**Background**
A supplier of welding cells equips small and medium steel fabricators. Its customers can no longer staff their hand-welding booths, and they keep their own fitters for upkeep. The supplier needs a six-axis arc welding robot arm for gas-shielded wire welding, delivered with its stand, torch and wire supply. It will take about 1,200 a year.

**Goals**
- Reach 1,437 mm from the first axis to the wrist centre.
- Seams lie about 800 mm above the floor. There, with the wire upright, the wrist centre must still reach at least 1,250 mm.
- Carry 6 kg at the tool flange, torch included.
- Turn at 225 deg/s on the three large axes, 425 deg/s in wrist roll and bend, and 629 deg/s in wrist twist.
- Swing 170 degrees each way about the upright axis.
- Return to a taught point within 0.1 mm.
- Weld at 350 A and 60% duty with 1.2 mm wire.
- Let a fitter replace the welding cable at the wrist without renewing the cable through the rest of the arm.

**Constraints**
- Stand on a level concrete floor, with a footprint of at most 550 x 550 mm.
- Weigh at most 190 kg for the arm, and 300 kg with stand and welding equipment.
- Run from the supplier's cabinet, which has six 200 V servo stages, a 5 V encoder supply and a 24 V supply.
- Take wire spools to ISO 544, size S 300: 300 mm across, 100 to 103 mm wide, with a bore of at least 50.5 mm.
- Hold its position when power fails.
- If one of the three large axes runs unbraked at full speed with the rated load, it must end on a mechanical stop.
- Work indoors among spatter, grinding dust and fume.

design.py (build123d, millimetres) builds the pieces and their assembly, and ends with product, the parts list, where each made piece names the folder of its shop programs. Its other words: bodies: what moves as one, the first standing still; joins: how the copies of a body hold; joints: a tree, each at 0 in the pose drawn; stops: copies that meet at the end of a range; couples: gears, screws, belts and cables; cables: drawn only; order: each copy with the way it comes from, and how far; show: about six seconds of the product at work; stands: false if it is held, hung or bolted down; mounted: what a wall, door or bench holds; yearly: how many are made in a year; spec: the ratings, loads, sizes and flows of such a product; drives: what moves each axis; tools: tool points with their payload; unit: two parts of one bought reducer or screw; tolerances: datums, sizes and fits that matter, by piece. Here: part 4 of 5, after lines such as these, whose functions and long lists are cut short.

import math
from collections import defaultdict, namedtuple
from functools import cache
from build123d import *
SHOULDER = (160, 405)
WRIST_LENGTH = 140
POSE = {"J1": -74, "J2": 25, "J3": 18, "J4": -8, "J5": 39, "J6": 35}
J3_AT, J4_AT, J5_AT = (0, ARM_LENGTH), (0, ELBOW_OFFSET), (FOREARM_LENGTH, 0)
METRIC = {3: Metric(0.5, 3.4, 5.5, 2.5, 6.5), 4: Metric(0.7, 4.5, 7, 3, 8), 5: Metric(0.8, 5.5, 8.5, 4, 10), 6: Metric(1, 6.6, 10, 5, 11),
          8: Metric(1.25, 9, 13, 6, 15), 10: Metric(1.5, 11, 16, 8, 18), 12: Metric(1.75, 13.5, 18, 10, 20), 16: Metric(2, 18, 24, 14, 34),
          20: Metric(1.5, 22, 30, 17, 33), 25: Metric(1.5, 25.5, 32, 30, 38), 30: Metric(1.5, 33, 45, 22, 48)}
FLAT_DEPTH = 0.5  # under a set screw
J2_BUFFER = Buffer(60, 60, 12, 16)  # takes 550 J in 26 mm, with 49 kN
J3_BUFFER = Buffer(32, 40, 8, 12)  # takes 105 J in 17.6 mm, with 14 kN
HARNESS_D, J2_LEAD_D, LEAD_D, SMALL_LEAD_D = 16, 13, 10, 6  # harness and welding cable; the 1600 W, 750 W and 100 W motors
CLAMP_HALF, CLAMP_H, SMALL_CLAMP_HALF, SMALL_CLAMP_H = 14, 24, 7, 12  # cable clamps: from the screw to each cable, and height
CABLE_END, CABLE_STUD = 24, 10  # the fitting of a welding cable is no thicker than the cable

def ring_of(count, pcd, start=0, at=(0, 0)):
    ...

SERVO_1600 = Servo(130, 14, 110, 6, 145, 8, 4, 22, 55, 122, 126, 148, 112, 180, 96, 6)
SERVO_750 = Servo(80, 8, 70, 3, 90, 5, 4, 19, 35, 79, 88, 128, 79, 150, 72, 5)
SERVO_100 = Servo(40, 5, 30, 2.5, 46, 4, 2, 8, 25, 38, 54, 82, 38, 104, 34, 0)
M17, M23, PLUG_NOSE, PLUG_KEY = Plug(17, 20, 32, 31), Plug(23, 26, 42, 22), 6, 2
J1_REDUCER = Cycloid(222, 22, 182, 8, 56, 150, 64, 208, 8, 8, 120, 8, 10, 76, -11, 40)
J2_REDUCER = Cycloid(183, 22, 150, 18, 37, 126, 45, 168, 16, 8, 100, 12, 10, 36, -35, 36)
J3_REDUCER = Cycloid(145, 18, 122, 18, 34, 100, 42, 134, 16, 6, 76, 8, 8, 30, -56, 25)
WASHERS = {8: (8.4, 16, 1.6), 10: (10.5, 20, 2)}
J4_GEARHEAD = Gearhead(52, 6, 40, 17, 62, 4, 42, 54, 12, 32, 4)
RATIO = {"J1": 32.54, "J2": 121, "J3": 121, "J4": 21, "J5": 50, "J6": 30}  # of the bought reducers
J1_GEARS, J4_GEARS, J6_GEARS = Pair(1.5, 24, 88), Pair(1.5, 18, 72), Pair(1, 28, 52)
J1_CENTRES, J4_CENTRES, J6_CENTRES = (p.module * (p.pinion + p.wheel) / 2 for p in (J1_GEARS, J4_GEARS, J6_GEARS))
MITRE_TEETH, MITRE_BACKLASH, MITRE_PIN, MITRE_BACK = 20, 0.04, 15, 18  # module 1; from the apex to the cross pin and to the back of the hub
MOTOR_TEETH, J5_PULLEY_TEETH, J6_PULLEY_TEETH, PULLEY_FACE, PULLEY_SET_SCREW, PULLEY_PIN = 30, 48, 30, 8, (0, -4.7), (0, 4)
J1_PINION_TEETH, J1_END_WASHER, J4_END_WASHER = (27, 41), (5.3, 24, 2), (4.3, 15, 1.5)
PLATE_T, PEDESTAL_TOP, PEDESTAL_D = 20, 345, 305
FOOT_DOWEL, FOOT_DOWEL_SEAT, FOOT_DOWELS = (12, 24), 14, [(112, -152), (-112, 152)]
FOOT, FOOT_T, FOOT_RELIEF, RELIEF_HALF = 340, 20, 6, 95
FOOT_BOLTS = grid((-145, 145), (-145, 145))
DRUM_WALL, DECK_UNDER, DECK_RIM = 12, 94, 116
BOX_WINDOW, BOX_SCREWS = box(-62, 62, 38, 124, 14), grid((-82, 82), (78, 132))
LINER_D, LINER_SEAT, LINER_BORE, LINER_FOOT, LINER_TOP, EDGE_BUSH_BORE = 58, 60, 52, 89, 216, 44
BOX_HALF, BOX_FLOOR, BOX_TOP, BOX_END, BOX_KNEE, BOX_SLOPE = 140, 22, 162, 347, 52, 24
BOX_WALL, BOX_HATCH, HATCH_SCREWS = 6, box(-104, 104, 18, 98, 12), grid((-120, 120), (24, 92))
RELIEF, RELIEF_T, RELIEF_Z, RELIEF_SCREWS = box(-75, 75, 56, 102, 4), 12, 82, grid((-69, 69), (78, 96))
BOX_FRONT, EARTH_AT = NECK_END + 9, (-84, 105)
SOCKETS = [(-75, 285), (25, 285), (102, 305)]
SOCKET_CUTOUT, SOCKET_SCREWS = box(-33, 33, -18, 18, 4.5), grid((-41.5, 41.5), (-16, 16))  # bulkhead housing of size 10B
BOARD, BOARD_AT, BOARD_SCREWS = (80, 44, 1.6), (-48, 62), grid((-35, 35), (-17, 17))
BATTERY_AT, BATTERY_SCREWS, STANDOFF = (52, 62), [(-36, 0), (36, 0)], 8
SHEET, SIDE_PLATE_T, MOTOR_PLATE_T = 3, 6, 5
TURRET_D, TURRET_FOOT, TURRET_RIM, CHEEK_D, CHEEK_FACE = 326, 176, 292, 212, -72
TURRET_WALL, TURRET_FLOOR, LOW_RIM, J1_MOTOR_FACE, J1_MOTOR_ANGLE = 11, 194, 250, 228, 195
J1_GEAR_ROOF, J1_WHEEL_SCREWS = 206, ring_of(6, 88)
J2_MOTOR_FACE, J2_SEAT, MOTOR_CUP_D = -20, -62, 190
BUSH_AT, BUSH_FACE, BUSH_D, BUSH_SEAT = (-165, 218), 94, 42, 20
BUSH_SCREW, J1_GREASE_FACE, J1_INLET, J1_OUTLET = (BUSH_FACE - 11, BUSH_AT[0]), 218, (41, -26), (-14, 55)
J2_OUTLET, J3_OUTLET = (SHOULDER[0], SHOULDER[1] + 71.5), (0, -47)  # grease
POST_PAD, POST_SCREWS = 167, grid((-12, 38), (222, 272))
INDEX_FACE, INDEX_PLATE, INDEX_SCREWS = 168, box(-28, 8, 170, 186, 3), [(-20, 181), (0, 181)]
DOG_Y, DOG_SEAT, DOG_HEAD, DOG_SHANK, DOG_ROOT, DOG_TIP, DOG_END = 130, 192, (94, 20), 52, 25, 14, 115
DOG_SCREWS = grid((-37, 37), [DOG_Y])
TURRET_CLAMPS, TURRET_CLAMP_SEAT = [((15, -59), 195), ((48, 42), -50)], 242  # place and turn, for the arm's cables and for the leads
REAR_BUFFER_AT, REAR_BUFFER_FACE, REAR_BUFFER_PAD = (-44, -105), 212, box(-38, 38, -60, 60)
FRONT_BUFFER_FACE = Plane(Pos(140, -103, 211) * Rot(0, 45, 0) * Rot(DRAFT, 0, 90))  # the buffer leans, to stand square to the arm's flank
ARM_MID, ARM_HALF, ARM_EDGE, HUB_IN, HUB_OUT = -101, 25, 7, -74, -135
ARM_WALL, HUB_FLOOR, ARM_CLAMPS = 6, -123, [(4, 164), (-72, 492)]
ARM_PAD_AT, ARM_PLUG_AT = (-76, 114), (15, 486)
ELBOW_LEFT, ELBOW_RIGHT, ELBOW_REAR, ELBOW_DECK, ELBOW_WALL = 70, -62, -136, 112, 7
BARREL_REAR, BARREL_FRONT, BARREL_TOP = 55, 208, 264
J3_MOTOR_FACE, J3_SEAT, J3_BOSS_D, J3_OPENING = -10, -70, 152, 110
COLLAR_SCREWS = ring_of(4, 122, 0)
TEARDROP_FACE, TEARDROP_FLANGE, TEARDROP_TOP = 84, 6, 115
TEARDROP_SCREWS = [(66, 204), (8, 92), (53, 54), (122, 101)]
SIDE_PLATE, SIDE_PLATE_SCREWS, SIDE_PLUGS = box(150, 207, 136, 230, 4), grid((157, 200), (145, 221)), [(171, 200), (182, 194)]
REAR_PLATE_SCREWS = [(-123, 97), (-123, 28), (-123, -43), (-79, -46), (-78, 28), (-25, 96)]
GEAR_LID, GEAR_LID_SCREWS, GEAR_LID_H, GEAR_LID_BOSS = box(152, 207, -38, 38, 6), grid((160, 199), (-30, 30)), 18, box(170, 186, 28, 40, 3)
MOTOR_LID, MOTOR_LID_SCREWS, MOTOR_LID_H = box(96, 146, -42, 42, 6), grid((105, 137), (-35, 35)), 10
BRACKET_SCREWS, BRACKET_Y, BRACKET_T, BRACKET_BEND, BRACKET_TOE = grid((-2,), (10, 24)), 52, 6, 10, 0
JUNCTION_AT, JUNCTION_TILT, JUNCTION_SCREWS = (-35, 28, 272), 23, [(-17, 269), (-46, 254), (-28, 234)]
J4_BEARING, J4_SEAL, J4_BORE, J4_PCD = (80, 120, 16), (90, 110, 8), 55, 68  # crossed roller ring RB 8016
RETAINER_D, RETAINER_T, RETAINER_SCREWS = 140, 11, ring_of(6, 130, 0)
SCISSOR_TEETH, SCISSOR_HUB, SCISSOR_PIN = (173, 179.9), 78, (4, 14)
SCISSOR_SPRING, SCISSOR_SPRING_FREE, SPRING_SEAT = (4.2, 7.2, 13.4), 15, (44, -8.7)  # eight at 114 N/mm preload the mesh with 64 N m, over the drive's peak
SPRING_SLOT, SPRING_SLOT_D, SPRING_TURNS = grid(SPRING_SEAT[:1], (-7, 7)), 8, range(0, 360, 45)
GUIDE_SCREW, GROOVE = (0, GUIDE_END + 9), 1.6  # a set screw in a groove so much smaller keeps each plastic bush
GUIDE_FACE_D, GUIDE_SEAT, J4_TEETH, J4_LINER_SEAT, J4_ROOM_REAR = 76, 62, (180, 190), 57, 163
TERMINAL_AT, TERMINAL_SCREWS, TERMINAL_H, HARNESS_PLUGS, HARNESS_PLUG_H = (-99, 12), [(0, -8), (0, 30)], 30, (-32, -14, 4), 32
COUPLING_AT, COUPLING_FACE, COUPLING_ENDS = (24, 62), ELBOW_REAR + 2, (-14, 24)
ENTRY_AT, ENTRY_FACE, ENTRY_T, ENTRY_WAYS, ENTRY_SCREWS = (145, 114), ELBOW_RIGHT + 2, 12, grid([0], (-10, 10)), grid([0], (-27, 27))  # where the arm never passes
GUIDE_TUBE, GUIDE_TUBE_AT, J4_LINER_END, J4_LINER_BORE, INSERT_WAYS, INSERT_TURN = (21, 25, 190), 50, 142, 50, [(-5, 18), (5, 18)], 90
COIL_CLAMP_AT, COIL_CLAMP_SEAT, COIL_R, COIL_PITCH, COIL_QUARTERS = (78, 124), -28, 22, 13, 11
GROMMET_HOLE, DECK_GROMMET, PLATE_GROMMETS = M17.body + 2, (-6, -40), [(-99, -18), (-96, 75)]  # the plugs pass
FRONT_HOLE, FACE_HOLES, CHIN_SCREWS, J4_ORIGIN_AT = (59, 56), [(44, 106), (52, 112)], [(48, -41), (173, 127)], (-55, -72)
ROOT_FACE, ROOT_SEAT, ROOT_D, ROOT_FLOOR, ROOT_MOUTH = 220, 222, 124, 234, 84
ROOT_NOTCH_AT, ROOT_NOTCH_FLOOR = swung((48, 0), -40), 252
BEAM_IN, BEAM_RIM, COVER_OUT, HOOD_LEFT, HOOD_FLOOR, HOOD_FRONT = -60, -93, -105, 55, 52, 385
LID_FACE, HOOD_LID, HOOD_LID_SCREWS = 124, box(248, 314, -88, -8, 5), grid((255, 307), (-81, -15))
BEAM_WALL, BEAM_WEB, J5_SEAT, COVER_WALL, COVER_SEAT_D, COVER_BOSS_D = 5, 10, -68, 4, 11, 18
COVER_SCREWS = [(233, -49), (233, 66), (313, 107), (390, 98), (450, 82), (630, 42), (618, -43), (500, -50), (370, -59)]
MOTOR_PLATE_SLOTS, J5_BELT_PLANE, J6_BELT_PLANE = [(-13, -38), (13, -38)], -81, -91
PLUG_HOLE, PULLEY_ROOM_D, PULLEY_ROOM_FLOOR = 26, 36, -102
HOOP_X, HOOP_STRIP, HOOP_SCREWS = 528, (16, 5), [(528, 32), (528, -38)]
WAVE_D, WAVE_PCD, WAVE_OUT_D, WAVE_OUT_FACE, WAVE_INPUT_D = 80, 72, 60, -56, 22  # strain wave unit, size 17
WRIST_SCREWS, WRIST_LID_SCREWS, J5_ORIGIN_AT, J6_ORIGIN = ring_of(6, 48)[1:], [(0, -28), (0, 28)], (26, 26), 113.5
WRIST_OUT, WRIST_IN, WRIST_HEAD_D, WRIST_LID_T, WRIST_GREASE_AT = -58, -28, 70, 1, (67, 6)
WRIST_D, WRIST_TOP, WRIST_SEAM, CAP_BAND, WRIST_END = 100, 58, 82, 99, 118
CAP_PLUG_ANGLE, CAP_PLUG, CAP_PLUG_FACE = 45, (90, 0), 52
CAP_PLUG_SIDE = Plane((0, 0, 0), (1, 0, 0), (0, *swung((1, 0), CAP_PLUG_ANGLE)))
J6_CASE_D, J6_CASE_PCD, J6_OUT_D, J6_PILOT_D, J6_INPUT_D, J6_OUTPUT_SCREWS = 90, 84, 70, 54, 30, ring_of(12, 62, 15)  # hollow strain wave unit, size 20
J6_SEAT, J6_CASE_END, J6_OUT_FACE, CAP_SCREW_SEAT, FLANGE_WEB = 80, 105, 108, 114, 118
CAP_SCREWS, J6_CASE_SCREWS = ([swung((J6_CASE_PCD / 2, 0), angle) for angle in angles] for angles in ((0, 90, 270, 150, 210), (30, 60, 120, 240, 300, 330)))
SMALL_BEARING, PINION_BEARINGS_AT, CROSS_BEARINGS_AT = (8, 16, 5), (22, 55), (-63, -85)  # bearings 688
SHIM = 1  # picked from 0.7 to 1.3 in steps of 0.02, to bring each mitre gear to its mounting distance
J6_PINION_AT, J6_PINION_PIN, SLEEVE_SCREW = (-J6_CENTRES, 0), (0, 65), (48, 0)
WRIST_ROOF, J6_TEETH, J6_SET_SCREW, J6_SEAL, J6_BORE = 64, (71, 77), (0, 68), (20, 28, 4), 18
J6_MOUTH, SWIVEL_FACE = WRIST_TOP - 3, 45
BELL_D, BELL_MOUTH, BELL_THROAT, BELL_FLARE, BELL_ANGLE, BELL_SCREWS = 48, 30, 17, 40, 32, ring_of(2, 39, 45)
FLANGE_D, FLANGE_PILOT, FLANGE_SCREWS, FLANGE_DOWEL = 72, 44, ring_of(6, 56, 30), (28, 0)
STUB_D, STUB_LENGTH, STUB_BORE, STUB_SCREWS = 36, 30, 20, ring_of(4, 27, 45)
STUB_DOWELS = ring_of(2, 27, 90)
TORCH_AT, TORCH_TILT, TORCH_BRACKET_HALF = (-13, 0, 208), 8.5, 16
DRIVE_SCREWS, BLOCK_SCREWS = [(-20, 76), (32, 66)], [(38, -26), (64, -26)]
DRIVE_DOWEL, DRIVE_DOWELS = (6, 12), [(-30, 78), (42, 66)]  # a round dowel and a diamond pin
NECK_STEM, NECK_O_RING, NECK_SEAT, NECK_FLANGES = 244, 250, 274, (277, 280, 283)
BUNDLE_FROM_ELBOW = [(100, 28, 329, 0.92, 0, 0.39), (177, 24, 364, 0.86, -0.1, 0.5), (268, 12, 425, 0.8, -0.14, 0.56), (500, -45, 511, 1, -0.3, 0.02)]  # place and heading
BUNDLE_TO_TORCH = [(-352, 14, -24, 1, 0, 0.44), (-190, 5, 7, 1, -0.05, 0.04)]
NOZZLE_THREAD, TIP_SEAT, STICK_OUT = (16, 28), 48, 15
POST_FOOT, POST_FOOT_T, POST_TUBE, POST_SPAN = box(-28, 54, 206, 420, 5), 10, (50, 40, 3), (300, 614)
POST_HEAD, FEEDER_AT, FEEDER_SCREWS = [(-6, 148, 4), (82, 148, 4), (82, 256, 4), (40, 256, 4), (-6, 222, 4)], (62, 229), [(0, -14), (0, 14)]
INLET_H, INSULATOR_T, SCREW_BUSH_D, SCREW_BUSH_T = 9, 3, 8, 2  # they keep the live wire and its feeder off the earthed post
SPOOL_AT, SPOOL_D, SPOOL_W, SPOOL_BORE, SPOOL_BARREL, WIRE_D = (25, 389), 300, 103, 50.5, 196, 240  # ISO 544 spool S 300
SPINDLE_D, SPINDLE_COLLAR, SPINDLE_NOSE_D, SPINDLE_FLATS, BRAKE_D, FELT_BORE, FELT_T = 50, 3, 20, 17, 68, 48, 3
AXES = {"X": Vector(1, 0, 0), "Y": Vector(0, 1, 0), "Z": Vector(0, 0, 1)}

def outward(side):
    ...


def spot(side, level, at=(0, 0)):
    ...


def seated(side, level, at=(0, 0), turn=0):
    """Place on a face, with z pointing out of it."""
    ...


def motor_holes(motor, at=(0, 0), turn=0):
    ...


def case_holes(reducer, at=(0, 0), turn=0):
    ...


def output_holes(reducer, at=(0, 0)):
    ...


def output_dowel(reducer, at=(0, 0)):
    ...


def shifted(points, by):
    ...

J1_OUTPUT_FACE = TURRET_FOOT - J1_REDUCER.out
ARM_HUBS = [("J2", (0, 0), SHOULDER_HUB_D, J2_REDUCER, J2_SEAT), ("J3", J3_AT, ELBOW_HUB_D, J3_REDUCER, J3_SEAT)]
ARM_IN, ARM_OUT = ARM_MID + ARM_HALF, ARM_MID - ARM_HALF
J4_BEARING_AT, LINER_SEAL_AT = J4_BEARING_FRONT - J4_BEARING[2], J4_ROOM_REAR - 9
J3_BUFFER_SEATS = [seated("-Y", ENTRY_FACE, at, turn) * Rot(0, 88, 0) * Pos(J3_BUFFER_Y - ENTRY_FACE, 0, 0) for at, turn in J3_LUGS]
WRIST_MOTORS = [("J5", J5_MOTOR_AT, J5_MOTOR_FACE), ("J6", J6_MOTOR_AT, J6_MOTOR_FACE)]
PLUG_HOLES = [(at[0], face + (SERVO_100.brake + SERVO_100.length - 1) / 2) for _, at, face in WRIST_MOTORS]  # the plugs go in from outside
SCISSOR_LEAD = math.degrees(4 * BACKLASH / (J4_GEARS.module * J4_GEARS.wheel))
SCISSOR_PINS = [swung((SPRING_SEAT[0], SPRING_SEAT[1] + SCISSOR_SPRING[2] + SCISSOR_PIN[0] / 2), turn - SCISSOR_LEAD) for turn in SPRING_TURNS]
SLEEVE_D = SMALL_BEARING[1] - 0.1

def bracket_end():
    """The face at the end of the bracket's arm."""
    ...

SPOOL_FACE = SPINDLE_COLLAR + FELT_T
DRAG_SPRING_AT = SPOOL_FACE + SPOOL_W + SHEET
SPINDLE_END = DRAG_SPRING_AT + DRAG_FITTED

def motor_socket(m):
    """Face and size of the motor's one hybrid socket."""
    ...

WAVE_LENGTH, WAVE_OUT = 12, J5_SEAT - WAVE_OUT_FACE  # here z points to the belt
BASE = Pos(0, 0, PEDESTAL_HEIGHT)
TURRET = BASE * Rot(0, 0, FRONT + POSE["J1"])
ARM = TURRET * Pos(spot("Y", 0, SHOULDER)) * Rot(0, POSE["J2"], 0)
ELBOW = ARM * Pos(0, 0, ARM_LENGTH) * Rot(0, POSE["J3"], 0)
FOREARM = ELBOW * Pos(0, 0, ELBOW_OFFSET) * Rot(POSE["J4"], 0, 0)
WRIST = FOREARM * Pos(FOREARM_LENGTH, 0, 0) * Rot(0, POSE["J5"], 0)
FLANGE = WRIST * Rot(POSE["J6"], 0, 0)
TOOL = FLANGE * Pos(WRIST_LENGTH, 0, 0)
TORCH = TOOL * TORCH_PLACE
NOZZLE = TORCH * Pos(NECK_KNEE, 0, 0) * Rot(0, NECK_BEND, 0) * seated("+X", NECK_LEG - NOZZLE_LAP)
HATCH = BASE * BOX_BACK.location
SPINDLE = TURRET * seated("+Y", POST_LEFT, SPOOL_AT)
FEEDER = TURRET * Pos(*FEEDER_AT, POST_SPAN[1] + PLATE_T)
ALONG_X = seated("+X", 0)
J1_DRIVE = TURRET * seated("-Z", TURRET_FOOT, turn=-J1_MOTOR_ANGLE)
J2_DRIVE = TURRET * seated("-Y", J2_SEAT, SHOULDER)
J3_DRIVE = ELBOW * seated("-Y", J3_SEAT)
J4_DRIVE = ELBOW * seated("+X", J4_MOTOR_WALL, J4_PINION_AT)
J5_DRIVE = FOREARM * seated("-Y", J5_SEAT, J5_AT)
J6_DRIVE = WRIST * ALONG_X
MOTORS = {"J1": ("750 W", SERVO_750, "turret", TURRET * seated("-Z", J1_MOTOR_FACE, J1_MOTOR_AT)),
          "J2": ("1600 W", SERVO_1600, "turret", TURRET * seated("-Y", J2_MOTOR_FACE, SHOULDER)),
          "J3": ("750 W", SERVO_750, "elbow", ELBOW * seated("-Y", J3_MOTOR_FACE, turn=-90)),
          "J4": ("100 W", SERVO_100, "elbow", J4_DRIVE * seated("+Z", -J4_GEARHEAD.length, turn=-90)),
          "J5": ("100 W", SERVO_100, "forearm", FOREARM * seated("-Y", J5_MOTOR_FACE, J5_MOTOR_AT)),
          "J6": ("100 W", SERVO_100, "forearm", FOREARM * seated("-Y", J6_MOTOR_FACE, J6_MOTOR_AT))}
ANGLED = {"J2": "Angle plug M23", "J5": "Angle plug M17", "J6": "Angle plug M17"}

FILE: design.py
# ---------------------------------------------------------------- every copy, in the order of assembly
# Screws are set with threadlocker, and the joint faces of the grease rooms with liquid gasket; neither is drawn
PLACES, BODIES, JOINS, STEPS = defaultdict(list), defaultdict(list), [], [[]]


def point(frame, at=(0, 0, 0)):
    return list((frame * Pos(at)).position)


def heading(frame, way):
    return list(Vector(point(frame, outward(way) if isinstance(way, (str, Plane)) else Vector(way).normalized())) - frame.position)


def copy(piece, body, place):
    PLACES[piece].append(place)
    BODIES[body].append(f"{piece}-{len(PLACES[piece])}")
    return BODIES[body][-1]


def put(frame, side, travel, *copies):
    STEPS[-1].append({"put": list(copies), "from": heading(frame, side), "travel": travel} if any("put" in s for s in STEPS[-1]) else {"put": list(copies)})


def fit(piece, body, place, side, travel, *join):
    """Puts one copy in, from that side of its own coordinates; join is (copy, how)."""
    name = copy(piece, body, place)
    put(place, side, travel, name)
    if join:
        JOINS.append([name, *join])
    return name


def fasten(piece, body, frame, side, level, points, travel=70):
    names = [copy(piece, body, frame * seated(side, level, at)) for at in points]
    put(frame, side, travel, *names)
    return names


def bench():
    """Starts a group that is built aside."""
    STEPS.append([])


def mount(name, frame, side, travel):
    steps = STEPS.pop()
    STEPS[-1].append({"group": name, "steps": steps})
    put(frame, side, travel, "@" + name)


def fit_bearing(name, place, side, travel, inner_body, outer_body):
    rings = copy(name + " inner ring", inner_body, place), copy(name + " outer ring", outer_body, place)
    put(place, side, travel, *rings)
    return rings


def fit_pin(body, place, *through):
    pin = fit("Spring pin", body, place, "-X", 40)
    JOINS.extend([pin, name, "press"] for name in through)


def fit_motor(axis, turn=0, travel=70):
    size, _, body, place = MOTORS[axis]
    rotor = copy(f"Rotor {size}", axis + " rotor", place * Rot(0, 0, turn))
    put(place, "-Z", travel, *[copy(f"{part} {size}", body, place) for part in ("Stator", "Brake", "Encoder")], rotor)


def screw_motor(axis, screw):
    _, motor, body, place = MOTORS[axis]
    fasten(screw, body, place, "-Z", -motor.flange, motor_holes(motor), 26)


def plug_motor(axis):
    _, motor, body, place = MOTORS[axis]
    fit(ANGLED.get(axis, "Motor plug"), body, place * motor_socket(motor)[0].location, "+Z", 30)


def screw_pinion(axis, body, end, washer, screw):
    place = PLACES[axis + " pinion"][0]
    fasten(axis + " end washer", body, place, "+Z", end + 1, [(0, 0)], 20)
    fasten(screw, body, place, "+Z", end + 1 + washer[2], [(0, 0)], 30)


def press_pin(body, face, into):
    fit("Diamond pin", body, face, "+Z", 20, into, "press")


def screw_arm(reducer, at, screw):
    size, holes = reducer.out_screw, output_holes(reducer, at)
    fasten(f"Washer M{size}", "upper arm", ARM, "-Y", HUB_FLOOR, holes, 20)
    fasten(screw, "upper arm", ARM, "-Y", HUB_FLOOR - WASHERS[size][2], holes)


def fit_clamp(piece, body, place, height=CLAMP_H, screw="Screw M6x35"):
    fit(piece, body, place, "+Z", 70)
    fasten(screw, body, place, "+Z", height, [(0, 0)])


# Pedestal: MAG fillet welds all round
fit("Floor plate", "base", Location(), "+Z", 0)
fit("Pedestal tube", "base", Pos(0, 0, PLATE_T), "+Z", 40, "Floor plate-1", "weld")
fit("Pedestal top", "base", BASE * Pos(0, 0, -PLATE_T), "+Z", 40, "Pedestal tube-1", "weld")
for at in FOOT_DOWELS:
    fit("Dowel 12x24", "base", BASE * Pos(*at, -FOOT_DOWEL_SEAT), "+Z", 40, "Pedestal top-1", "press")

# J1, built upside down on the turret
bench()
fit("Turret", "turret", TURRET, "+Z", 0)
fit("Cable bush", "turret", TURRET * seated("+X", BUSH_FACE, BUSH_AT), "+Z", 50, "Turret-1", "press")
fasten("Set screw M4x6", "turret", TURRET, "+Z", BUSH_AT[1] + (BUSH_D - GROOVE) / 2 + 6, [BUSH_SCREW], 30)
fasten("Grease nipple", "turret", TURRET, "+Z", J1_GREASE_FACE, [J1_INLET])
fasten("Plug screw M6x6", "turret", TURRET, "+Z", J1_GREASE_FACE, [J1_OUTLET])
fit("J1 seal", "turret", TURRET * seated("-Z", J1_GEAR_ROOF + 8), "+Z", 50, "Turret-1", "press")
bench()
put(TURRET, "+Z", 0, copy("J1 reducer case", "turret", J1_DRIVE), copy("J1 reducer carrier", "base", BASE * seated("-Z", TURRET_FOOT)), copy("J1 centre gear", "J1 input", J1_DRIVE))
fit("J1 wheel", "J1 input", J1_DRIVE * seated("-Z", J1_REDUCER.input_from), "+Z", 20)
fasten("Screw M5x20", "J1 input", J1_DRIVE, "-Z", J1_REDUCER.input_from - 12, J1_WHEEL_SCREWS)
mount("J1 reducer", TURRET, "-Z", 60)
fasten("Screw M8x35", "turret", J1_DRIVE, "+Z", J1_REDUCER.flange, case_holes(J1_REDUCER))
bench()  # pins are pressed into the bare piece, so that no bearing takes the force
fit("Base", "base", BASE, "+Z", 0)
press_pin("base", BASE * seated("+Z", J1_OUTPUT_FACE, *output_dowel(J1_REDUCER)), "Base-1")
mount("pinned base", BASE, "-Z", 90)
fasten("Screw M10x35", "base", BASE, "-Z", DECK_UNDER, output_holes(J1_REDUCER), 140)
fit("J1 liner", "base", BASE, "-Z", 240, "Base-1", "press")
for side, level in (("-Z", LINER_FOOT), ("+Z", LINER_TOP)):
    fit("Edge bush", "base", BASE * seated(side, level), "+Z", 20, "J1 liner-1", "press")
mount("base and turret", BASE, "+Z", 40)
STEPS[-1] += [{"put": [copy("Washer M16", "base", BASE * seated("+Z", FOOT_T, at))], "path": [[0, 0, 20], [*at, 0]]} for at in FOOT_BOLTS]
STEPS[-1] += [{"put": [copy("Bolt M16x60", "base", BASE * seated("+Z", FOOT_T + 3, at))], "path": [[0, 0, 70], [*at, 0]]} for at in FOOT_BOLTS]
STEPS[-1] += [{"put": [copy("Nut M16", "base", BASE * seated("-Z", -PLATE_T, at))], "path": [[0, 0, -30], [*at, 0]]} for at in FOOT_BOLTS]
bench()
J1_MESH = -J1_MOTOR_ANGLE + 180 / J1_GEARS.pinion
fit_motor("J1", J1_MESH)
fit("J1 pinion", "J1 rotor", MOTORS["J1"][3] * Rot(0, 0, J1_MESH), "+Z", 40)
screw_pinion("J1", "J1 rotor", SERVO_750.shaft_l, J1_END_WASHER, "Button screw M5x16")
mount("J1 motor", TURRET, "+Z", 120)
screw_motor("J1", "Screw M5x16")
plug_motor("J1")
fit("Stop dog", "turret", TURRET * seated("-Y", DOG_Y + PLATE_T / 2), "+Y", 190)
fasten("Screw M10x35", "turret", TURRET, "+Z", DOG_SEAT + DOG_HEAD[1], DOG_SCREWS, 120)
HARNESS_CLAMP, LEAD_CLAMP = (TURRET * seated("+Z", TURRET_CLAMP_SEAT, at, turn) for at, turn in TURRET_CLAMPS)
fit_clamp("Cable clamp", "turret", HARNESS_CLAMP)
fit_clamp("Lead clamp", "turret", LEAD_CLAMP)
fit("Index plate", "turret", TURRET * seated("+X", INDEX_FACE), "+Z", 20)
fasten("Button screw M3x8", "turret", TURRET, "+X", INDEX_FACE + SHEET, INDEX_SCREWS)
fasten("Buffer", "turret", TURRET, "+Z", REAR_BUFFER_FACE, [REAR_BUFFER_AT], 20)
fasten("Buffer", "turret", TURRET, FRONT_BUFFER_FACE, 0, [(0, 0)], 20)

# Connector box
fit("Connector box", "base", BASE, "+Y", 30)
fasten("Screw M6x20", "base", BASE, "+Y", BOX_FRONT, BOX_SCREWS, 160)
STEPS[-1].append({"put": [copy("Strain relief", "base", BASE * seated("-Y", BOX_FRONT + RELIEF_T))], "path": [[0, 12, 0], [0, 0, 24], [0, 140, 0]]})
fasten("Screw M4x20", "base", BASE, "+Y", BOX_FRONT + RELIEF_T, RELIEF_SCREWS, 160)
fasten("Earth lug", "base", BASE, "+Y", BOX_FRONT, [EARTH_AT], 160)
fasten("Screw M5x8", "base", BASE, "+Y", BOX_FRONT + 1, [EARTH_AT], 160)
fasten("Panel socket", "base", BASE, "-Z", BOX_FLOOR, SOCKETS[:2], 30)
fasten("Screw M4x10", "base", BASE, "-Z", BOX_FLOOR - 4, [hole for at in SOCKETS[:2] for hole in shifted(SOCKET_SCREWS, at)])
fasten("Welding socket", "base", BASE, "-Z", BOX_FLOOR, SOCKETS[2:], 30)
bench()
fit("Battery hatch", "base", HATCH, "+Z", 0)
JOINS += [[name, "Battery hatch-1", "press"] for name in [copy("Standoff", "base", HATCH * seated("-Z", SHEET, at)) for at in shifted(BOARD_SCREWS, BOARD_AT)]]
put(HATCH, "+Z", 20, *BODIES["base"][-len(BOARD_SCREWS):])
BOARD_PLACE = HATCH * seated("-Z", SHEET - STANDOFF, BOARD_AT)
fit("Battery board", "base", BOARD_PLACE, "+Z", 20)
fasten("Screw M3x6", "base", BOARD_PLACE, "+Z", BOARD[2], BOARD_SCREWS)
BATTERY = HATCH * seated("-Z", 0, BATTERY_AT)
fit("Battery pack", "base", BATTERY, "+Z", 20)
fasten("Screw M3x6", "base", BATTERY, "+Z", 3, BATTERY_SCREWS)
mount("battery hatch", HATCH, "+Z", 40)
fasten("Screw M4x10", "base", HATCH, "+Z", SHEET, HATCH_SCREWS)

# J2
fit("J2 seal", "turret", TURRET * seated("-Y", J2_MOTOR_FACE - 8, SHOULDER), "-Z", 60, "Turret-1", "press")
put(TURRET, "-Y", 70, copy("J2 reducer case", "turret", J2_DRIVE), copy("J2 reducer carrier", "upper arm", ARM * seated("-Y", J2_SEAT)), copy("J2 input gear", "J2 rotor", J2_DRIVE))
fasten("Screw M8x35", "turret", J2_DRIVE, "+Z", J2_REDUCER.flange, case_holes(J2_REDUCER))
fit_motor("J2", travel=90)
screw_motor("J2", "Screw M8x25")
plug_motor("J2")
fasten("Plug screw M6x6", "turret", TURRET, "+Y", J2_MOTOR_FACE, [J2_OUTLET])
fasten("Screw M6x35", "J2 rotor", J2_DRIVE, "+Z", J2_REDUCER.input_to, [(0, 0)])
bench()
fit("Upper arm", "upper arm", ARM, "+Y", 0)
for _, at, _, reducer, seat_at in ARM_HUBS:
    press_pin("upper arm", ARM * seated("+Y", seat_at - reducer.out, *output_dowel(reducer, at)), "Upper arm-1")
mount("pinned arm", ARM, "-Y", 60)
screw_arm(J2_REDUCER, (0, 0), "Screw M10x35")
fasten("Grease nipple", "upper arm", ARM, "-Y", HUB_FLOOR, [(0, 0), J3_AT])
fasten("Plug screw M6x6", "upper arm", ARM, "+Y", ARM_IN, [ARM_PLUG_AT], 30)
for at in ARM_CLAMPS:
    fit_clamp("Cable clamp", "upper arm", ARM * seated("-Y", HUB_OUT, at))

# J3
bench()
fit("Elbow", "elbow", ELBOW, "+Z", 0)
fit("J3 seal", "elbow", ELBOW * seated("-Y", J3_MOTOR_FACE - 5), "-Z", 110, "Elbow-1", "press")
put(ELBOW, "-Y", 70, copy("J3 reducer case", "elbow", J3_DRIVE), copy("J3 reducer carrier", "upper arm", ARM * seated("-Y", J3_SEAT, J3_AT)), copy("J3 input gear", "J3 rotor", J3_DRIVE * Rot(0, 0, -90)))
fasten("Screw M6x30", "elbow", J3_DRIVE, "+Z", J3_REDUCER.flange, case_holes(J3_REDUCER))
fit_motor("J3", travel=160)
screw_motor("J3", "Screw M5x16")
fasten("Plug screw M6x6", "elbow", ELBOW, "+Y", J3_MOTOR_FACE, [J3_OUTLET], 110)
fasten("Screw M5x60", "J3 rotor", J3_DRIVE, "+Z", J3_REDUCER.input_to, [(0, 0)], 90)
for piece, place in zip(("J3 fold buffer", "J3 buffer"), J3_BUFFER_SEATS):
    fit(piece, "elbow", ELBOW * place, "+Z", 20)
mount("elbow", ELBOW, "+Y", 60)
screw_arm(J3_REDUCER, J3_AT, "Screw M8x30")
ON_ELBOW_SIDE = ELBOW * seated("-Y", ELBOW_LEFT + SHEET)
fit("Motor collar", "elbow", ON_ELBOW_SIDE, "-Z", 90)
fasten("Screw M4x10", "elbow", ON_ELBOW_SIDE, "-Z", 0, COLLAR_SCREWS)
plug_motor("J3")
fasten("Button screw M4x8", "elbow", ELBOW, "+Y", ELBOW_LEFT, CHIN_SCREWS)

# J4
J4_SHAFT = FOREARM * ALONG_X

fit("Liner seal", "elbow", ELBOW * seated("+X", LINER_SEAL_AT, J4_AT), "+Z", 70, "Elbow-1", "press")
bench()
fit("J4 shaft", "forearm", J4_SHAFT, "+Z", 0)
fit("J4 liner", "forearm", J4_SHAFT, "+Z", 100, "J4 shaft-1", "press")
fit_bearing("J4 bearing", J4_SHAFT * Pos(0, 0, J4_BEARING_AT), "-Z", 80, "forearm", "elbow")
fit("J4 wheel", "forearm", J4_SHAFT, "-Z", 60)
put(J4_SHAFT, "-Z", 20, *[copy("Scissor spring", "forearm", J4_SHAFT * Rot(0, 0, turn) * seated("+Y", SPRING_SEAT[1], (SPRING_SEAT[0], J4_TEETH[0] + SCISSOR_SPRING[1] / 2 + 0.15))) for turn in SPRING_TURNS])
SCISSOR = J4_SHAFT * Rot(0, 0, SCISSOR_LEAD)
bench()
fit("J4 scissor wheel", "forearm", SCISSOR, "+Z", 0)
for at in SCISSOR_PINS:
    fit("Scissor pin", "forearm", SCISSOR * Pos(*at, SCISSOR_TEETH[1] + 0.2) * Rot(0, 90, 0), "-X", 20, "J4 scissor wheel-1", "press")
mount("scissor wheel", J4_SHAFT, "-Z", 50)
fit("J4 keeper", "forearm", J4_SHAFT * seated("-Z", SCISSOR_TEETH[0]), "+Z", 40)
fasten("Screw M5x30", "forearm", J4_SHAFT, "-Z", SCISSOR_TEETH[0] - SHEET, ring_of(6, J4_PCD))
mount("J4 shaft", ELBOW, "+X", 90)
RETAINER = ELBOW * seated("+X", 0, J4_AT)
fit("J4 retainer", "elbow", RETAINER, "+Z", 30)
fasten("Screw M4x12", "elbow", RETAINER, "+Z", BARREL_FRONT + 4, RETAINER_SCREWS)
fit("J4 seal", "elbow", RETAINER * seated("-Z", BARREL_FRONT + RETAINER_T), "-Z", 30, "J4 retainer-1", "press")
fit("Conduit bracket", "elbow", ELBOW, "+Z", 40)
fasten("Screw M6x16", "elbow", ELBOW, "+Z", ELBOW_DECK + BRACKET_T, BRACKET_SCREWS)
bench()
J4_MESH = -(POSE["J4"] + SCISSOR_LEAD / 2) * J4_GEARS.wheel / J4_GEARS.pinion
put(J4_DRIVE, "-Z", 0, copy("J4 gearhead case", "elbow", J4_DRIVE), copy("J4 gearhead carrier", "J4 gearhead", J4_DRIVE * Rot(0, 0, J4_MESH)), copy("J4 gearhead sun", "J4 rotor", J4_DRIVE * Rot(0, 0, -90)))
fit("J4 pinion", "J4 gearhead", J4_DRIVE * Rot(0, 0, J4_MESH), "+Z", 40)
screw_pinion("J4", "J4 gearhead", J4_GEARHEAD.shaft_l, J4_END_WASHER, "Button screw M4x10")
mount("J4 gearhead", ELBOW, "-X", 150)  # meanwhile a wedge, screwed in through the side window, holds the teeth of both wheels in line
fasten("Screw M4x16", "elbow", J4_DRIVE, "-Z", -J4_GEARHEAD.flange, motor_holes(J4_GEARHEAD), 120)
fit_motor("J4")
screw_motor("J4", "Screw M4x12")
plug_motor("J4")
fit("Cable guide", "elbow", RETAINER, "-Z", 30, "Elbow-1", "press")
fit("Guide bush", "elbow", RETAINER, "-Z", 30, "Cable guide-1", "press")
fasten("Set screw M4x6", "elbow", RETAINER, "-X", (GROOVE - 76) / 2 - 6, [GUIDE_SCREW], 30)

# Covers and fittings of the elbow
for piece, screws in [("Gear lid", GEAR_LID_SCREWS), ("Motor lid", MOTOR_LID_SCREWS)]:
    fit(piece, "elbow", ELBOW * Pos(0, 0, BARREL_TOP), "+Z", 20)
    fasten("Screw M4x12", "elbow", ELBOW, "+Z", BARREL_TOP + 4, screws)
fit("Side plate", "elbow", ELBOW * seated("-Y", ELBOW_LEFT + SIDE_PLATE_T), "-Z", 30)
fasten("Screw M4x12", "elbow", ELBOW, "+Y", ELBOW_LEFT + SIDE_PLATE_T, SIDE_PLATE_SCREWS)
fasten("Plug screw M6x6", "elbow", ELBOW, "+Y", ELBOW_LEFT + SIDE_PLATE_T, SIDE_PLUGS)
COUPLING = ELBOW * seated("-X", COUPLING_FACE, COUPLING_AT)
fit("Welding coupling", "elbow", COUPLING, "+Z", 30)
for side, level in zip(("-Z", "+Z"), COUPLING_ENDS):
    fasten("Cable end", "elbow", COUPLING, side, level, [(0, 0)], 20)
fit("Grommet", "elbow", ELBOW * seated("+Z", ELBOW_DECK, DECK_GROMMET), "+Z", 10, "Elbow-1", "press")
bench()
fit("Rear plate", "elbow", ON_ELBOW_SIDE, "-Z", 0)
for piece, at in zip(("Lead grommet", "Grommet"), PLATE_GROMMETS):
    fit(piece, "elbow", ON_ELBOW_SIDE * seated("-Z", 0, at), "+Z", 10, "Rear plate-1", "press")
BLOCK = ON_ELBOW_SIDE * seated("+Z", SHEET, TERMINAL_AT)
put(BLOCK, "+Z", 20, copy("Terminal block", "elbow", BLOCK), *[copy("Harness plug", "elbow", BLOCK * Pos(0, v, TERMINAL_H)) for v in HARNESS_PLUGS])
fasten("Button screw M4x8", "elbow", ON_ELBOW_SIDE, "-Z", 0, shifted(TERMINAL_SCREWS, TERMINAL_AT))
mount("rear plate", ELBOW, "+Y", 80)  # with the harness plugged in; its slack is drawn back through the open entry
fasten("Button screw M4x10", "elbow", ON_ELBOW_SIDE, "-Z", 0, REAR_PLATE_SCREWS)
ENTRY = ELBOW * seated("-Y", ENTRY_FACE, ENTRY_AT)
fit("Cable entry", "elbow", ENTRY, "+Z", 70)
fasten("Screw M4x20", "elbow", ENTRY, "+Z", ENTRY_T, ENTRY_SCREWS)
COIL_CLAMP = ELBOW * seated("+Y", COIL_CLAMP_SEAT, COIL_CLAMP_AT, 180)
fit_clamp("Coil clamp", "elbow", COIL_CLAMP, SMALL_CLAMP_H, "Screw M4x20")
fit("Lead insert", "forearm", FOREARM * seated("-X", J4_LINER_END, turn=180 - INSERT_TURN), "+Z", 20, "J4 liner-1", "press")
fit("Cable cover", "elbow", ELBOW, "+Y", 70)
fasten("Screw M4x12", "elbow", ELBOW, "+Y", TEARDROP_FACE + 4, TEARDROP_SCREWS)

# Forearm, with the J5 reducer and the shaft that takes J6 through it
fit("Forearm", "forearm", FOREARM, "+X", 30)
fasten("Screw M5x20", "forearm", FOREARM, "+X", ROOT_FLOOR, ring_of(6, J4_PCD, 30))
fasten("Screw M5x8", "forearm", FOREARM, "+X", ROOT_NOTCH_FLOOR, [ROOT_NOTCH_AT])  # holds the sleeve
fit("Lead insert", "forearm", FOREARM * seated("+X", ROOT_FLOOR, turn=INSERT_TURN), "+Z", 40, "Forearm-1", "press")
fit("Guide tube", "forearm", FOREARM * seated("+X", GUIDE_TUBE_AT), "+Z", 200, "Lead insert-1", "press")
JOINS.append(["Guide tube-1", "Lead insert-2", "press"])
J6_MESH = 180 / J6_GEARS.pinion
APEX = WRIST * seated("-Y", -J6_CENTRES, turn=180 / MITRE_TEETH - J6_MESH)
bench()
put(FOREARM, "-Y", 0, copy("J5 reducer case", "forearm", J5_DRIVE), copy("J5 flexspline", "wrist", WRIST * seated("-Y", J5_SEAT)), copy("J5 wave generator", "J5 input", WRIST * seated("-Y", J5_SEAT)))
for level, side in zip(CROSS_BEARINGS_AT, ("-Z", "+Z")):
    fit_bearing("Bearing 688", WRIST * seated("-Y", level), side, 30, "J6 cross shaft", "J5 input")
fit("J5 pulley", "J5 input", WRIST * seated("-Y", J5_BELT_PLANE), "+Z", 20)
fasten("Set screw M3x4", "J5 input", PLACES["J5 pulley"][0], "-X", FLAT_DEPTH - WAVE_INPUT_D / 2 - 4, [PULLEY_PIN], 30)
bench()
fit("Cross shaft", "J6 cross shaft", APEX, "-Z", 0)
fit("Mitre gear", "J6 cross shaft", APEX, "-Z", 20)
fit_pin("J6 cross shaft", APEX * Pos(0, 0, MITRE_PIN), "Mitre gear-1", "Cross shaft-1")
fit("Cross shim", "J6 cross shaft", APEX * Pos(0, 0, -CROSS_BEARINGS_AT[0] - J6_CENTRES - SHIM), "+Z", 50)  # sets this mitre gear
mount("cross shaft", APEX, "-Z", 60)
fit("Cross shim", "J6 cross shaft", APEX * Pos(0, 0, -J6_BELT_PLANE - J6_CENTRES - SHIM), "+Z", 20)  # takes up the end play that is left
fit("J6 pulley", "J6 cross shaft", APEX * Pos(0, 0, -J6_BELT_PLANE - J6_CENTRES), "+Z", 20)
fit_pin("J6 cross shaft", PLACES["J6 pulley"][0] * Pos(0, *PULLEY_PIN), "J6 pulley-1", "Cross shaft-1")
mount("J5 reducer", FOREARM, "-Y", 60)
fasten("Screw M3x12", "forearm", J5_DRIVE, "+Z", 5, ring_of(8, WAVE_PCD, 22.5))
for (axis, at, face), plane in zip(WRIST_MOTORS, (J5_BELT_PLANE, J6_BELT_PLANE)):
    bench()
    fit("Motor plate", "forearm", FOREARM * seated("-Y", face, at), "+Z", 0)
    fit_motor(axis)
    screw_motor(axis, "Screw M4x10")
    fit("Motor pulley", axis + " rotor", FOREARM * seated("-Y", plane, at), "+Z", 30)
    fasten("Set screw M3x4", axis + " rotor", PLACES["Motor pulley"][-1], "-X", -SERVO_100.shaft / 2 - 4, [PULLEY_SET_SCREW], 30)
    mount(axis + " motor", FOREARM, "-Y", 160)
    fasten("Screw M4x12", "forearm", FOREARM, "-Y", face - MOTOR_PLATE_T, shifted(MOTOR_PLATE_SLOTS, at))
    STEPS[-1].append({"put": [copy(axis + " belt", "forearm", FOREARM * seated("-Y", plane))], "in_place": "wound"})  # endless, slipped on with the motor slid forward
fit("Guide hoop", "forearm", FOREARM, "+Y", 30)
fasten("Screw M5x12", "forearm", FOREARM, "-Y", BEAM_IN - 7, HOOP_SCREWS)
for axis, at in zip(("J5", "J6"), PLUG_HOLES):
    fit("Plug grommet", "forearm", FOREARM * seated("-Z", HOOD_FLOOR, at), "+Z", 15, "Forearm-1", "press")
    plug_motor(axis)
fit("Belt cover", "forearm", FOREARM, "-Y", 30)
fasten("Screw M4x12", "forearm", FOREARM, "-Y", BEAM_RIM - 4, COVER_SCREWS)
fit("Hood lid", "forearm", FOREARM * Pos(0, 0, LID_FACE), "+Z", 20)
fasten("Button screw M3x8", "forearm", FOREARM, "+Z", LID_FACE + SHEET, HOOD_LID_SCREWS)

# Wrist
PINION_SHAFT, J6_SHAFT = WRIST * seated("+X", 0, J6_PINION_AT, J6_MESH), FLANGE * ALONG_X
bench()
fit("Wrist body", "wrist", WRIST, "+Z", 0)
fit("J6 seal", "wrist", WRIST * seated("+X", WRIST_ROOF - J6_SEAL[2]), "+Z", 30, "Wrist body-1", "press")
fasten("Set screw M4x6", "wrist", WRIST, "+Y", WRIST_D / 2 - 2, [WRIST_GREASE_AT], 30)
fit("Pinion shim", "wrist", PINION_SHAFT * Pos(0, 0, PINION_BEARINGS_AT[0] - SHIM), "+Z", 70)  # sets the whole shaft, and so the other mitre gear
bench()
fit("Pinion shaft", "J6 pinion", PINION_SHAFT, "+Z", 0)
fit("Pinion sleeve", "wrist", PINION_SHAFT, "+Z", 60)
for level, side in zip(PINION_BEARINGS_AT, ("-Z", "+Z")):
    rings = fit_bearing("Bearing 688", PINION_SHAFT * Pos(0, 0, level), side, 30, "J6 pinion", "wrist")
    JOINS += [[rings[0], "Pinion shaft-1", "press"], [rings[1], "Wrist body-1", "press"]]
fit("J6 pinion", "J6 pinion", PINION_SHAFT, "+Z", 25)
fit_pin("J6 pinion", PINION_SHAFT * Pos(0, *J6_PINION_PIN), "J6 pinion-1", "Pinion shaft-1")
fit("Bevel spacer", "J6 pinion", PINION_SHAFT * Pos(0, 0, MITRE_BACK), "-Z", 20)  # ground to fill the gap behind the gear
mount("pinion shaft", WRIST, "+X", 90)
fasten("Set screw M4x6", "wrist", WRIST, "-Y", -J6_CENTRES - SLEEVE_D / 2 - 6, [SLEEVE_SCREW], 30)
STEPS[-1].append({"put": [copy("Mitre gear", "J6 pinion", PINION_SHAFT)], "path": [list(Vector(heading(WRIST, way)) * far) for way, far in (("-X", 12), ("+Y", 30))]})
fit_pin("J6 pinion", PINION_SHAFT * Pos(0, 0, MITRE_PIN), "Mitre gear-2", "Pinion shaft-1")
mount("wrist body", WRIST, "+Y", 30)
fasten("Screw M4x16", "wrist", WRIST, "+Y", WAVE_OUT_FACE + 10, WRIST_SCREWS)
fit("Wrist lid", "wrist", WRIST * seated("+Y", WRIST_IN), "+Z", 20)
fasten("Button screw M3x6", "wrist", WRIST, "+Y", WRIST_IN + WRIST_LID_T, WRIST_LID_SCREWS)
bench()
put(WRIST, "+X", 0, copy("J6 reducer case", "wrist", J6_DRIVE), copy("J6 flexspline", "flange", J6_SHAFT), copy("J6 wave generator", "J6 input", J6_DRIVE))
fit("J6 ring gear", "J6 input", J6_DRIVE, "-Z", 20)
fasten("Set screw M3x4", "J6 input", J6_DRIVE, "-X", FLAT_DEPTH - J6_INPUT_D / 2 - 4, [J6_SET_SCREW], 30)
mount("J6 reducer", WRIST, "+X", 30)
fasten("Screw M3x35", "wrist", WRIST, "+X", J6_CASE_END, J6_CASE_SCREWS)
fit("Grease stopper", "wrist", WRIST * seated("+X", J6_CASE_END, (-J6_CASE_PCD / 2, 0)), "+Z", 20, "J6 reducer case-1", "press")  # in the hole over the pinion; the cap keeps it in
bench()
fit("Tool flange", "flange", J6_SHAFT, "+Z", 0)
fit("Dowel 4x10", "flange", J6_SHAFT * Pos(*FLANGE_DOWEL, WRIST_LENGTH - 5.5), "+Z", 20, "Tool flange-1", "press")
mount("tool flange", J6_SHAFT, "+Z", 20)
fasten("Screw M3x16", "flange", J6_SHAFT, "+Z", FLANGE_WEB, J6_OUTPUT_SCREWS)
fit("J6 liner", "flange", J6_SHAFT, "-Z", 70, "Tool flange-1", "press")
fit("Slide tube", "flange", J6_SHAFT * Pos(0, 0, J6_MOUTH), "+Z", 100)
fit("Cable bell", "wrist", J6_DRIVE, "-Z", 20)
fasten("Screw M3x16", "wrist", J6_DRIVE, "-Z", WRIST_TOP - 10, BELL_SCREWS)
fit("Wrist cap", "wrist", WRIST, "+X", 70)
fasten("Screw M3x45", "wrist", WRIST, "+X", CAP_SCREW_SEAT, CAP_SCREWS)
fasten("Plug screw M6x6", "wrist", WRIST, CAP_PLUG_SIDE, CAP_PLUG_FACE, [CAP_PLUG])

# Torch
bench()
fit("Torch adapter", "flange", TOOL * ALONG_X, "+Z", 0)
for at in STUB_DOWELS:
    fit("Dowel 4x10", "flange", TOOL * seated("+X", STUB_LENGTH - 5, at), "+Z", 20, "Torch adapter-1", "press")
mount("torch adapter", TOOL, "+X", 20)
fasten("Screw M4x12", "flange", TOOL, "+X", 5, FLANGE_SCREWS)
bench()
fit("Torch bracket", "flange", TOOL, "+X", 0)
fit("Dowel 6x12", "flange", TOOL * seated("-Y", DRIVE_DOWEL[1] / 2 - TORCH_BRACKET_HALF, DRIVE_DOWELS[0]), "+Z", 20, "Torch bracket-1", "press")
DOWEL_AT, DIAMOND_AT = (spot("Y", -TORCH_BRACKET_HALF, at) for at in DRIVE_DOWELS)
press_pin("flange", TOOL * Plane(DIAMOND_AT, DIAMOND_AT - DOWEL_AT, outward("-Y")).location, "Torch bracket-1")
mount("torch bracket", TOOL, "+X", 20)
fasten("Screw M4x16", "flange", TOOL, "+X", STUB_LENGTH + 8, STUB_SCREWS)
fasten("Button screw M4x8", "flange", TOOL, bracket_end(), 0, [(0, 0)], 30)
bench()  # on the cable's end, which is pushed out through the wrist and then drawn back
SWIVEL = TOOL * seated("+X", SWIVEL_FACE)
put(TOOL, "+X", 0, copy("Power block", "flange", TOOL), copy("Power swivel", "swivel", SWIVEL))
fasten("Cable end", "swivel", SWIVEL, "-Z", 0, [(0, 0)], 20)
mount("power block", TOOL, "+X", 60)
fasten("Screw M4x25", "flange", TOOL, "+Y", 33, BLOCK_SCREWS)
put(TORCH, "-Y", 60, copy("Pull drive", "flange", TORCH), copy("Torch body", "flange", TORCH))
fasten("Screw M6x20", "flange", TOOL, "-Y", -TORCH_BRACKET_HALF - 10, DRIVE_SCREWS)
bench()
put(TORCH, "+X", 0, *[copy(piece, "flange", TORCH) for piece in ("Torch neck", "Neck insulation", "Neck jacket", "Neck nut")])
fit("O-ring 12x2.5", "flange", TORCH * seated("+X", NECK_O_RING), "-Z", 12)
mount("swan neck", TORCH, "+X", 40)
fit("Tip holder", "flange", NOZZLE, "+Z", 40)

fit("Contact tip", "flange", NOZZLE * Pos(0, 0, TIP_SEAT), "+Z", 20)
fit("Nozzle", "flange", NOZZLE, "+Z", 80)

# Wire supply
fit("Conduit junction", "elbow", ELBOW, "+Z", 80)
fasten("Button screw M6x16", "elbow", ELBOW, "+Y", BRACKET_Y, JUNCTION_SCREWS)
BUNDLE = [(body, frame * Plane(s[:3], AXES["Z"].cross(Vector(s[3:])), s[3:]).location) for body, frame, run in (("elbow", ELBOW, BUNDLE_FROM_ELBOW), ("flange", TORCH, BUNDLE_TO_TORCH)) for s in run]
STEPS[-1].append({"put": [copy("Cable tie", *station) for station in BUNDLE[1:]], "in_place": "tied"})
bench()  # MAG fillet welds
fit("Post tube", "turret", TURRET, "+Z", 0)
fit("Post foot", "turret", TURRET * seated("-Y", POST_PAD + POST_FOOT_T), "+Z", 20, "Post tube-1", "weld")
fit("Post head", "turret", TURRET * Pos(0, 0, POST_SPAN[1]), "+Z", 20, "Post tube-1", "weld")
fit("Spool spindle", "turret", SPINDLE, "+Z", 20, "Post tube-1", "weld")
mount("post", TURRET, "+Y", 30)
fasten("Screw M8x25", "turret", TURRET, "+Y", POST_PAD + POST_FOOT_T, POST_SCREWS)
fasten("Wire inlet", "turret", FEEDER, "-Z", -PLATE_T, [(0, 0)], 30)
fit("Feeder insulator", "turret", FEEDER, "+Z", 20)
fasten("Screw bush", "turret", FEEDER, "-Z", -PLATE_T, FEEDER_SCREWS)
fit("Assist feeder", "turret", FEEDER, "+Z", 30)
fasten("Button screw M5x35", "turret", FEEDER, "-Z", -PLATE_T - SCREW_BUSH_T, FEEDER_SCREWS)
fit("Drag washer", "turret", SPINDLE * Pos(0, 0, SPINDLE_COLLAR), "+Z", 110)
put(SPINDLE, "+Z", 110, *[copy(piece, "spool", SPINDLE * Pos(0, 0, SPOOL_FACE)) for piece in ("Spool", "Wire coil")])
fit("Brake washer", "turret", SPINDLE * Pos(0, 0, SPOOL_FACE + SPOOL_W), "+Z", 30)
fit("Drag spring", "turret", SPINDLE * Pos(0, 0, DRAG_SPRING_AT), "+Z", 30)
fit("Spool knob", "turret", SPINDLE * Pos(0, 0, SPINDLE_END), "+Z", 50)

# ---------------------------------------------------------------- pieces
DARK, SILVER, BLACK = "#343a48 paint", "#b4b2ac paint", "black paint"
IRON, CAST, STEEL, GEAR_STEEL, SHAFT_STEEL = "cast iron", "aluminium A356", "mild steel S235", "case-hardening steel 16MnCr5", "alloy steel 42CrMo4"
STRONG_STEEL, BAR, FLAT, ACETAL = "structural steel S355", "aluminium 6061-T6", "aluminium 5052-H32", "acetal (POM)"
MADE = [(IRON, DARK, ["Base", "Turret"]),
        (CAST, DARK, ["Connector box"]),
        (CAST, SILVER, ["Upper arm", "Elbow", "Cable cover", "Gear lid", "Motor lid", "Forearm", "Belt cover", "Wrist body", "Wrist cap"]),
        (STEEL, "#26282b paint", ["Floor plate", "Pedestal tube", "Pedestal top"]),
        (STEEL, DARK, ["Battery hatch", "Post foot", "Post tube", "Post head", "Spool spindle"]),
        (STEEL, BLACK, ["Motor collar"]),
        (STEEL, "zinc steel", ["Motor plate", "J4 keeper", "Brake washer", "Index plate"]),
        (STRONG_STEEL, BLACK, ["Conduit bracket"]),
        (STRONG_STEEL, "zinc steel", ["Guide hoop", "Stop dog"]),
        (FLAT, SILVER, ["Side plate", "Rear plate", "Hood lid", "Wrist lid"]),
        (GEAR_STEEL, "steel", ["J1 wheel", "J1 pinion", "J4 wheel", "J4 scissor wheel", "J4 pinion", "J6 pinion", "J6 ring gear"]),
        (SHAFT_STEEL, "steel", ["J4 shaft", "Cross shaft", "Pinion shaft", "Pinion sleeve", "Tool flange", "J1 liner", "J4 liner", "J6 liner"]),
        (BAR, "aluminium", ["J4 retainer", "Cable guide", "Motor pulley", "J5 pulley", "J6 pulley"]),
        (BAR, "black anodised aluminium", ["Torch adapter"]),
        (BAR, "#1c2028 paint", ["Torch bracket"]),
        (ACETAL, "black plastic", ["Guide bush", "Cable bush", "Cable bell"]),
        ("copper", "#55504c nickel", ["Nozzle"]),
        ("spring steel", "steel", ["Drag spring"]),
        ("FR4", "green", ["Battery board"])]


def threads(size, side, mouth, floor, points=((0, 0),), male=False, pitch=0):
    return [{"male": male, "d": size, "pitch": pitch or METRIC[size].pitch, "from": list(spot(side, mouth, at)), "to": list(spot(side, floor, at))} for at in points]


def bought(name, grams, finish="steel", material="steel", holes=()):
    return {"bought": name, "grams": grams, "finish": finish, "material": material, "threads": list(holes)}


def servo(size, m, *grams):
    name = f"AC servo motor 200 V {size} with 24 V brake and absolute encoder"
    end = threads(m.end_screw, "Z", m.shaft_l, m.shaft_l - 16) if m.end_screw else []
    face, plug_size = motor_socket(m)
    socket = threads(plug_size.thread, face, 0, -PLUG_NOSE - 2, pitch=1)
    return {f"Stator {size}": bought(name, grams[0], BLACK), f"Rotor {size}": bought(name, grams[1], holes=end),
            f"Brake {size}": bought(name, grams[2], BLACK), f"Encoder {size}": bought(name, grams[3], "black plastic", "aluminium", socket)}


def hybrid_plug(shape, size, amperes, grams):
    name = f"keyed {shape} hybrid motor plug M{size.thread}, 630 V {amperes} A, with three power, one earth and eight signal contacts"
    return bought(name, grams, BLACK, "zinc", threads(size.thread, "Z", 0, -PLUG_NOSE, male=True, pitch=1))


def cycloid(axis, size, r, gear, *grams, holes=()):
    name = f"cycloidal reducer {size} {RATIO[axis]}:1 with main bearings and output seal"
    return {f"{axis} reducer case": bought(name, grams[0]), f"{axis} {gear}": bought(name, grams[2], holes=holes),
            f"{axis} reducer carrier": bought(name, grams[1], holes=threads(r.out_screw, "Z", r.out, r.out - 20, output_holes(r)))}


def planetary(axis, g, *grams):
    name = f"precision planetary gearbox {g.square} mm {RATIO[axis]}:1, backlash 1 arcmin, with crossed roller output bearing"
    return {f"{axis} gearhead case": bought(name, grams[0], holes=threads(4, "Z", -g.length, 9 - g.length, motor_holes(SERVO_100, turn=90))),
            f"{axis} gearhead carrier": bought(name, grams[1], holes=threads(g.end_screw, "Z", g.shaft_l, g.shaft_l - 10)), f"{axis} gearhead sun": bought(name, 12)}


def bearing(piece, name, grams):
    return {piece + " inner ring": bought(name, 0.35 * grams), piece + " outer ring": bought(name, 0.65 * grams)}


SEALS = {"J1 seal": (LINER_D, 72, 8), "J2 seal": (J2_REDUCER.input_d, 50, 7), "J3 seal": (J3_REDUCER.input_d, 42, 7), "Liner seal": (J4_BORE, 72, 8), "J4 seal": J4_SEAL, "J6 seal": J6_SEAL}
GROMMETS = {"Grommet": (SMALL_LEAD_D, GROMMET_HOLE), "Lead grommet": (LEAD_D, GROMMET_HOLE), "Plug grommet": (M17.body - 0.5, PLUG_HOLE)}
STANDARDS = {"Screw": "ISO4762", "Button screw": "ISO7380", "Plug screw": "ISO7380", "Set screw": "ISO4026", "Bolt": "ISO4017", "Nut": "ISO4032", "Washer": "ISO7089", "Dowel": "ISO2338", "O-ring": "ORING"}
WAVE, PULL_TORCH = "high-torque strain wave reducer size 17 50:1, hollow shaft unit with crossed roller bearing", "servo pull torch 350 A in an insulating housing, with insulated 24 V wire drive"
WIRE = "spool S 300 of 1.2 mm welding wire, part used"
J6_WAVE = f"strain wave reducer size 20 {RATIO['J6']}:1, sealed hollow shaft unit with preloaded crossed roller bearing"
SWAN_NECK, TERMINALS = "insulated swan neck 350 A, 33 degrees, keyed, with captive union nut", "distribution block 250 V 20 A with moulded-on leads and three latched, keyed harness plugs"
ROTARY = "insulated rotary terminal for welding current and gas, 350 A, turns without end"
PIECES = {
    **{name: {"folder": name.lower().replace(" ", "_"), "material": material, "finish": finish} for material, finish, names in MADE for name in names},
    **{name: {"bought": f"{STANDARDS[kind]} {size}"} for name in PLACES for kind, _, size in [name.rpartition(" ")] if kind in STANDARDS},
    **{name: bought("rotary lip seal {}x{}x{} NBR".format(*size), round(size[1] / 3), "black rubber", "rubber NBR") for name, size in SEALS.items()},
    **servo("1600 W", SERVO_1600, 4700, 2100, 1300, 400), **servo("750 W", SERVO_750, 1500, 700, 750, 150), **servo("100 W", SERVO_100, 270, 110, 200, 50),
    **cycloid("J1", "50C hollow", J1_REDUCER, "centre gear", 6200, 8400, 800, holes=threads(5, "Z", J1_REDUCER.input_from, J1_REDUCER.input_from + 11, J1_WHEEL_SCREWS)),
    **cycloid("J2", "60N", J2_REDUCER, "input gear", 3500, 5400, 400), **cycloid("J3", "20E", J3_REDUCER, "input gear", 1900, 2800, 350),
    **planetary("J4", J4_GEARHEAD, 460, 210),
    "J5 reducer case": bought(WAVE, 240), "J5 wave generator": bought(WAVE, 110),
    "J5 flexspline": bought(WAVE, 290, holes=threads(4, "Z", WAVE_OUT, WAVE_OUT + 9, ring_of(6, 48))),
    "J6 reducer case": bought(J6_WAVE, 500), "J6 wave generator": bought(J6_WAVE, 220),

    "J6 flexspline": bought(J6_WAVE, 340, holes=threads(3, "Z", J6_OUT_FACE, J6_OUT_FACE - 8, J6_OUTPUT_SCREWS)),
    **bearing("J4 bearing", "preloaded crossed roller bearing RB 8016 80x120x16", 700),
    "Bearing 688 inner ring": {"bought": "BEARING 688"}, "Bearing 688 outer ring": {"bought": "BEARING 688"},
    "Mitre gear": bought("hardened bevel mitre gear, module 1, 20 teeth, bored and cross-drilled", 11),
    "Spring pin": bought("slotted spring pin ISO 8752 2.5 x 12", 0.3, material="spring steel"),
    "Diamond pin": bought("hardened diamond locating pin DIN 6321 form C, head 6 g6, shank 4 n6", 1.4),
    "Scissor pin": bought("slotted spring pin ISO 8752 4 x 14", 0.8, material="spring steel"),
    "Scissor spring": bought(f"die spring 8 x {SCISSOR_SPRING_FREE} free length, 114 N/mm", 2.4, material="spring steel"),
    "J1 end washer": bought("shaft end washer 5.3 x 24 x 2", 7), "J4 end washer": bought("shaft end washer 4.3 x 15 x 1.5", 2),
    "J3 buffer": bought("urethane buffer 32 x 40, 95 Shore A, 105 J, with M8 stud", 55, "black rubber", "rubber PU", threads(J3_BUFFER.stud, "Z", 0, -J3_BUFFER.stud_l, male=True)),
    "J3 fold buffer": bought("urethane buffer 40 x 28, 95 Shore A, 115 J, with M8 stud", 65, "black rubber", "rubber PU", threads(J3_BUFFER.stud, "Z", 0, -J3_BUFFER.stud_l, male=True)),
    "Buffer": bought("urethane buffer 60 x 60, 95 Shore A, 550 J, with M12 stud", 270, "black rubber", "rubber PU", threads(J2_BUFFER.stud, "Z", 0, -J2_BUFFER.stud_l, male=True)),
    "Bevel spacer": bought("ground spacer ring 8 x 10 x 4", 1),
    "Cross shim": bought("ground shim ring 8 x 10, graded 0.7 to 1.3", 0.2), "Pinion shim": bought("ground shim ring 13 x 16, graded 0.7 to 1.3", 0.5),
    "Grease stopper": bought("flanged rubber stopper for a 3.4 mm hole", 0.3, "black rubber", "rubber NBR"),
    "J5 belt": bought("timing belt 795-3MGT-6", 11, "black rubber", "rubber CR"), "J6 belt": bought("timing belt 900-3MGT-6", 13, "black rubber", "rubber CR"),
    "Standoff": {"bought": f"STANDOFF M3x{STANDOFF}"},
    "Grease nipple": bought("grease nipple DIN 71412 M8", 5, holes=threads(8, "Z", 0, -8, male=True)),
    "Panel socket": bought("keyed bulkhead socket, size 10B, with earth contact and three modules for power (400 V, to 40 A) and signals", 190, "grey paint", "aluminium"),
    "Motor plug": hybrid_plug("straight", M17, 20, 40), "Angle plug M17": hybrid_plug("angled", M17, 20, 55), "Angle plug M23": hybrid_plug("angled", M23, 30, 120),
    "Welding coupling": bought("insulated bulkhead coupling M25 for welding cable, 350 A, with gas way", 130, "black plastic", "brass", threads(25, "Z", 0, COUPLING_ENDS[0], male=True)
                               + threads(12, "Z", COUPLING_ENDS[0], COUPLING_ENDS[0] + CABLE_STUD + 3) + threads(12, "Z", COUPLING_ENDS[1], COUPLING_ENDS[1] - CABLE_STUD - 3)),
    "Cable end": bought("insulated end fitting 16 mm for coaxial welding cable, 350 A, with hollow M12 union screw", 35, "black plastic", "brass", threads(12, "Z", 0, -CABLE_STUD, male=True)),
    "Welding socket": bought("insulated welding panel socket M25, 350 A, with gas way", 160, "black plastic", "brass", threads(25, "Z", 0, -10, male=True)),
    "Strain relief": bought("split cable clamp and strain relief with five rubber inserts", 90, "black plastic", "PA6"),
    "Earth lug": bought("serrated earth ring terminal M5, 4 mm2", 0.5, "brass", "brass"),
    "Slide tube": bought("PTFE tube 17 x 18, cut to length", 7, "white plastic", "PTFE"), "Guide tube": bought("polyamide tube 21 x 25, cut to length", 31, "black plastic", "PA6"),
    "Lead insert": bought("slit multiple cable grommet 50 mm, for 25 mm and 2 x 6 mm", 24, "black rubber", "rubber NBR"),
    "Edge bush": bought("push-in cable edge bush 44 x 52", 9, "black plastic", "PA6"),
    "Cable entry": bought("split cable entry frame with strain relief inserts 2 x 16 mm", 30, "black plastic", "PA6"),
    **{name: bought("slit push-in cable grommet {} x {}".format(*size), 2, "black rubber", "rubber NBR") for name, size in GROMMETS.items()},
    "Cable tie": bought("cable tie 4.8 x 120", 1, "black plastic", "PA6"),
    "Cable clamp": bought("two-part twin cable clamp 2 x 16 mm", 20, "light grey plastic", "PA6"),
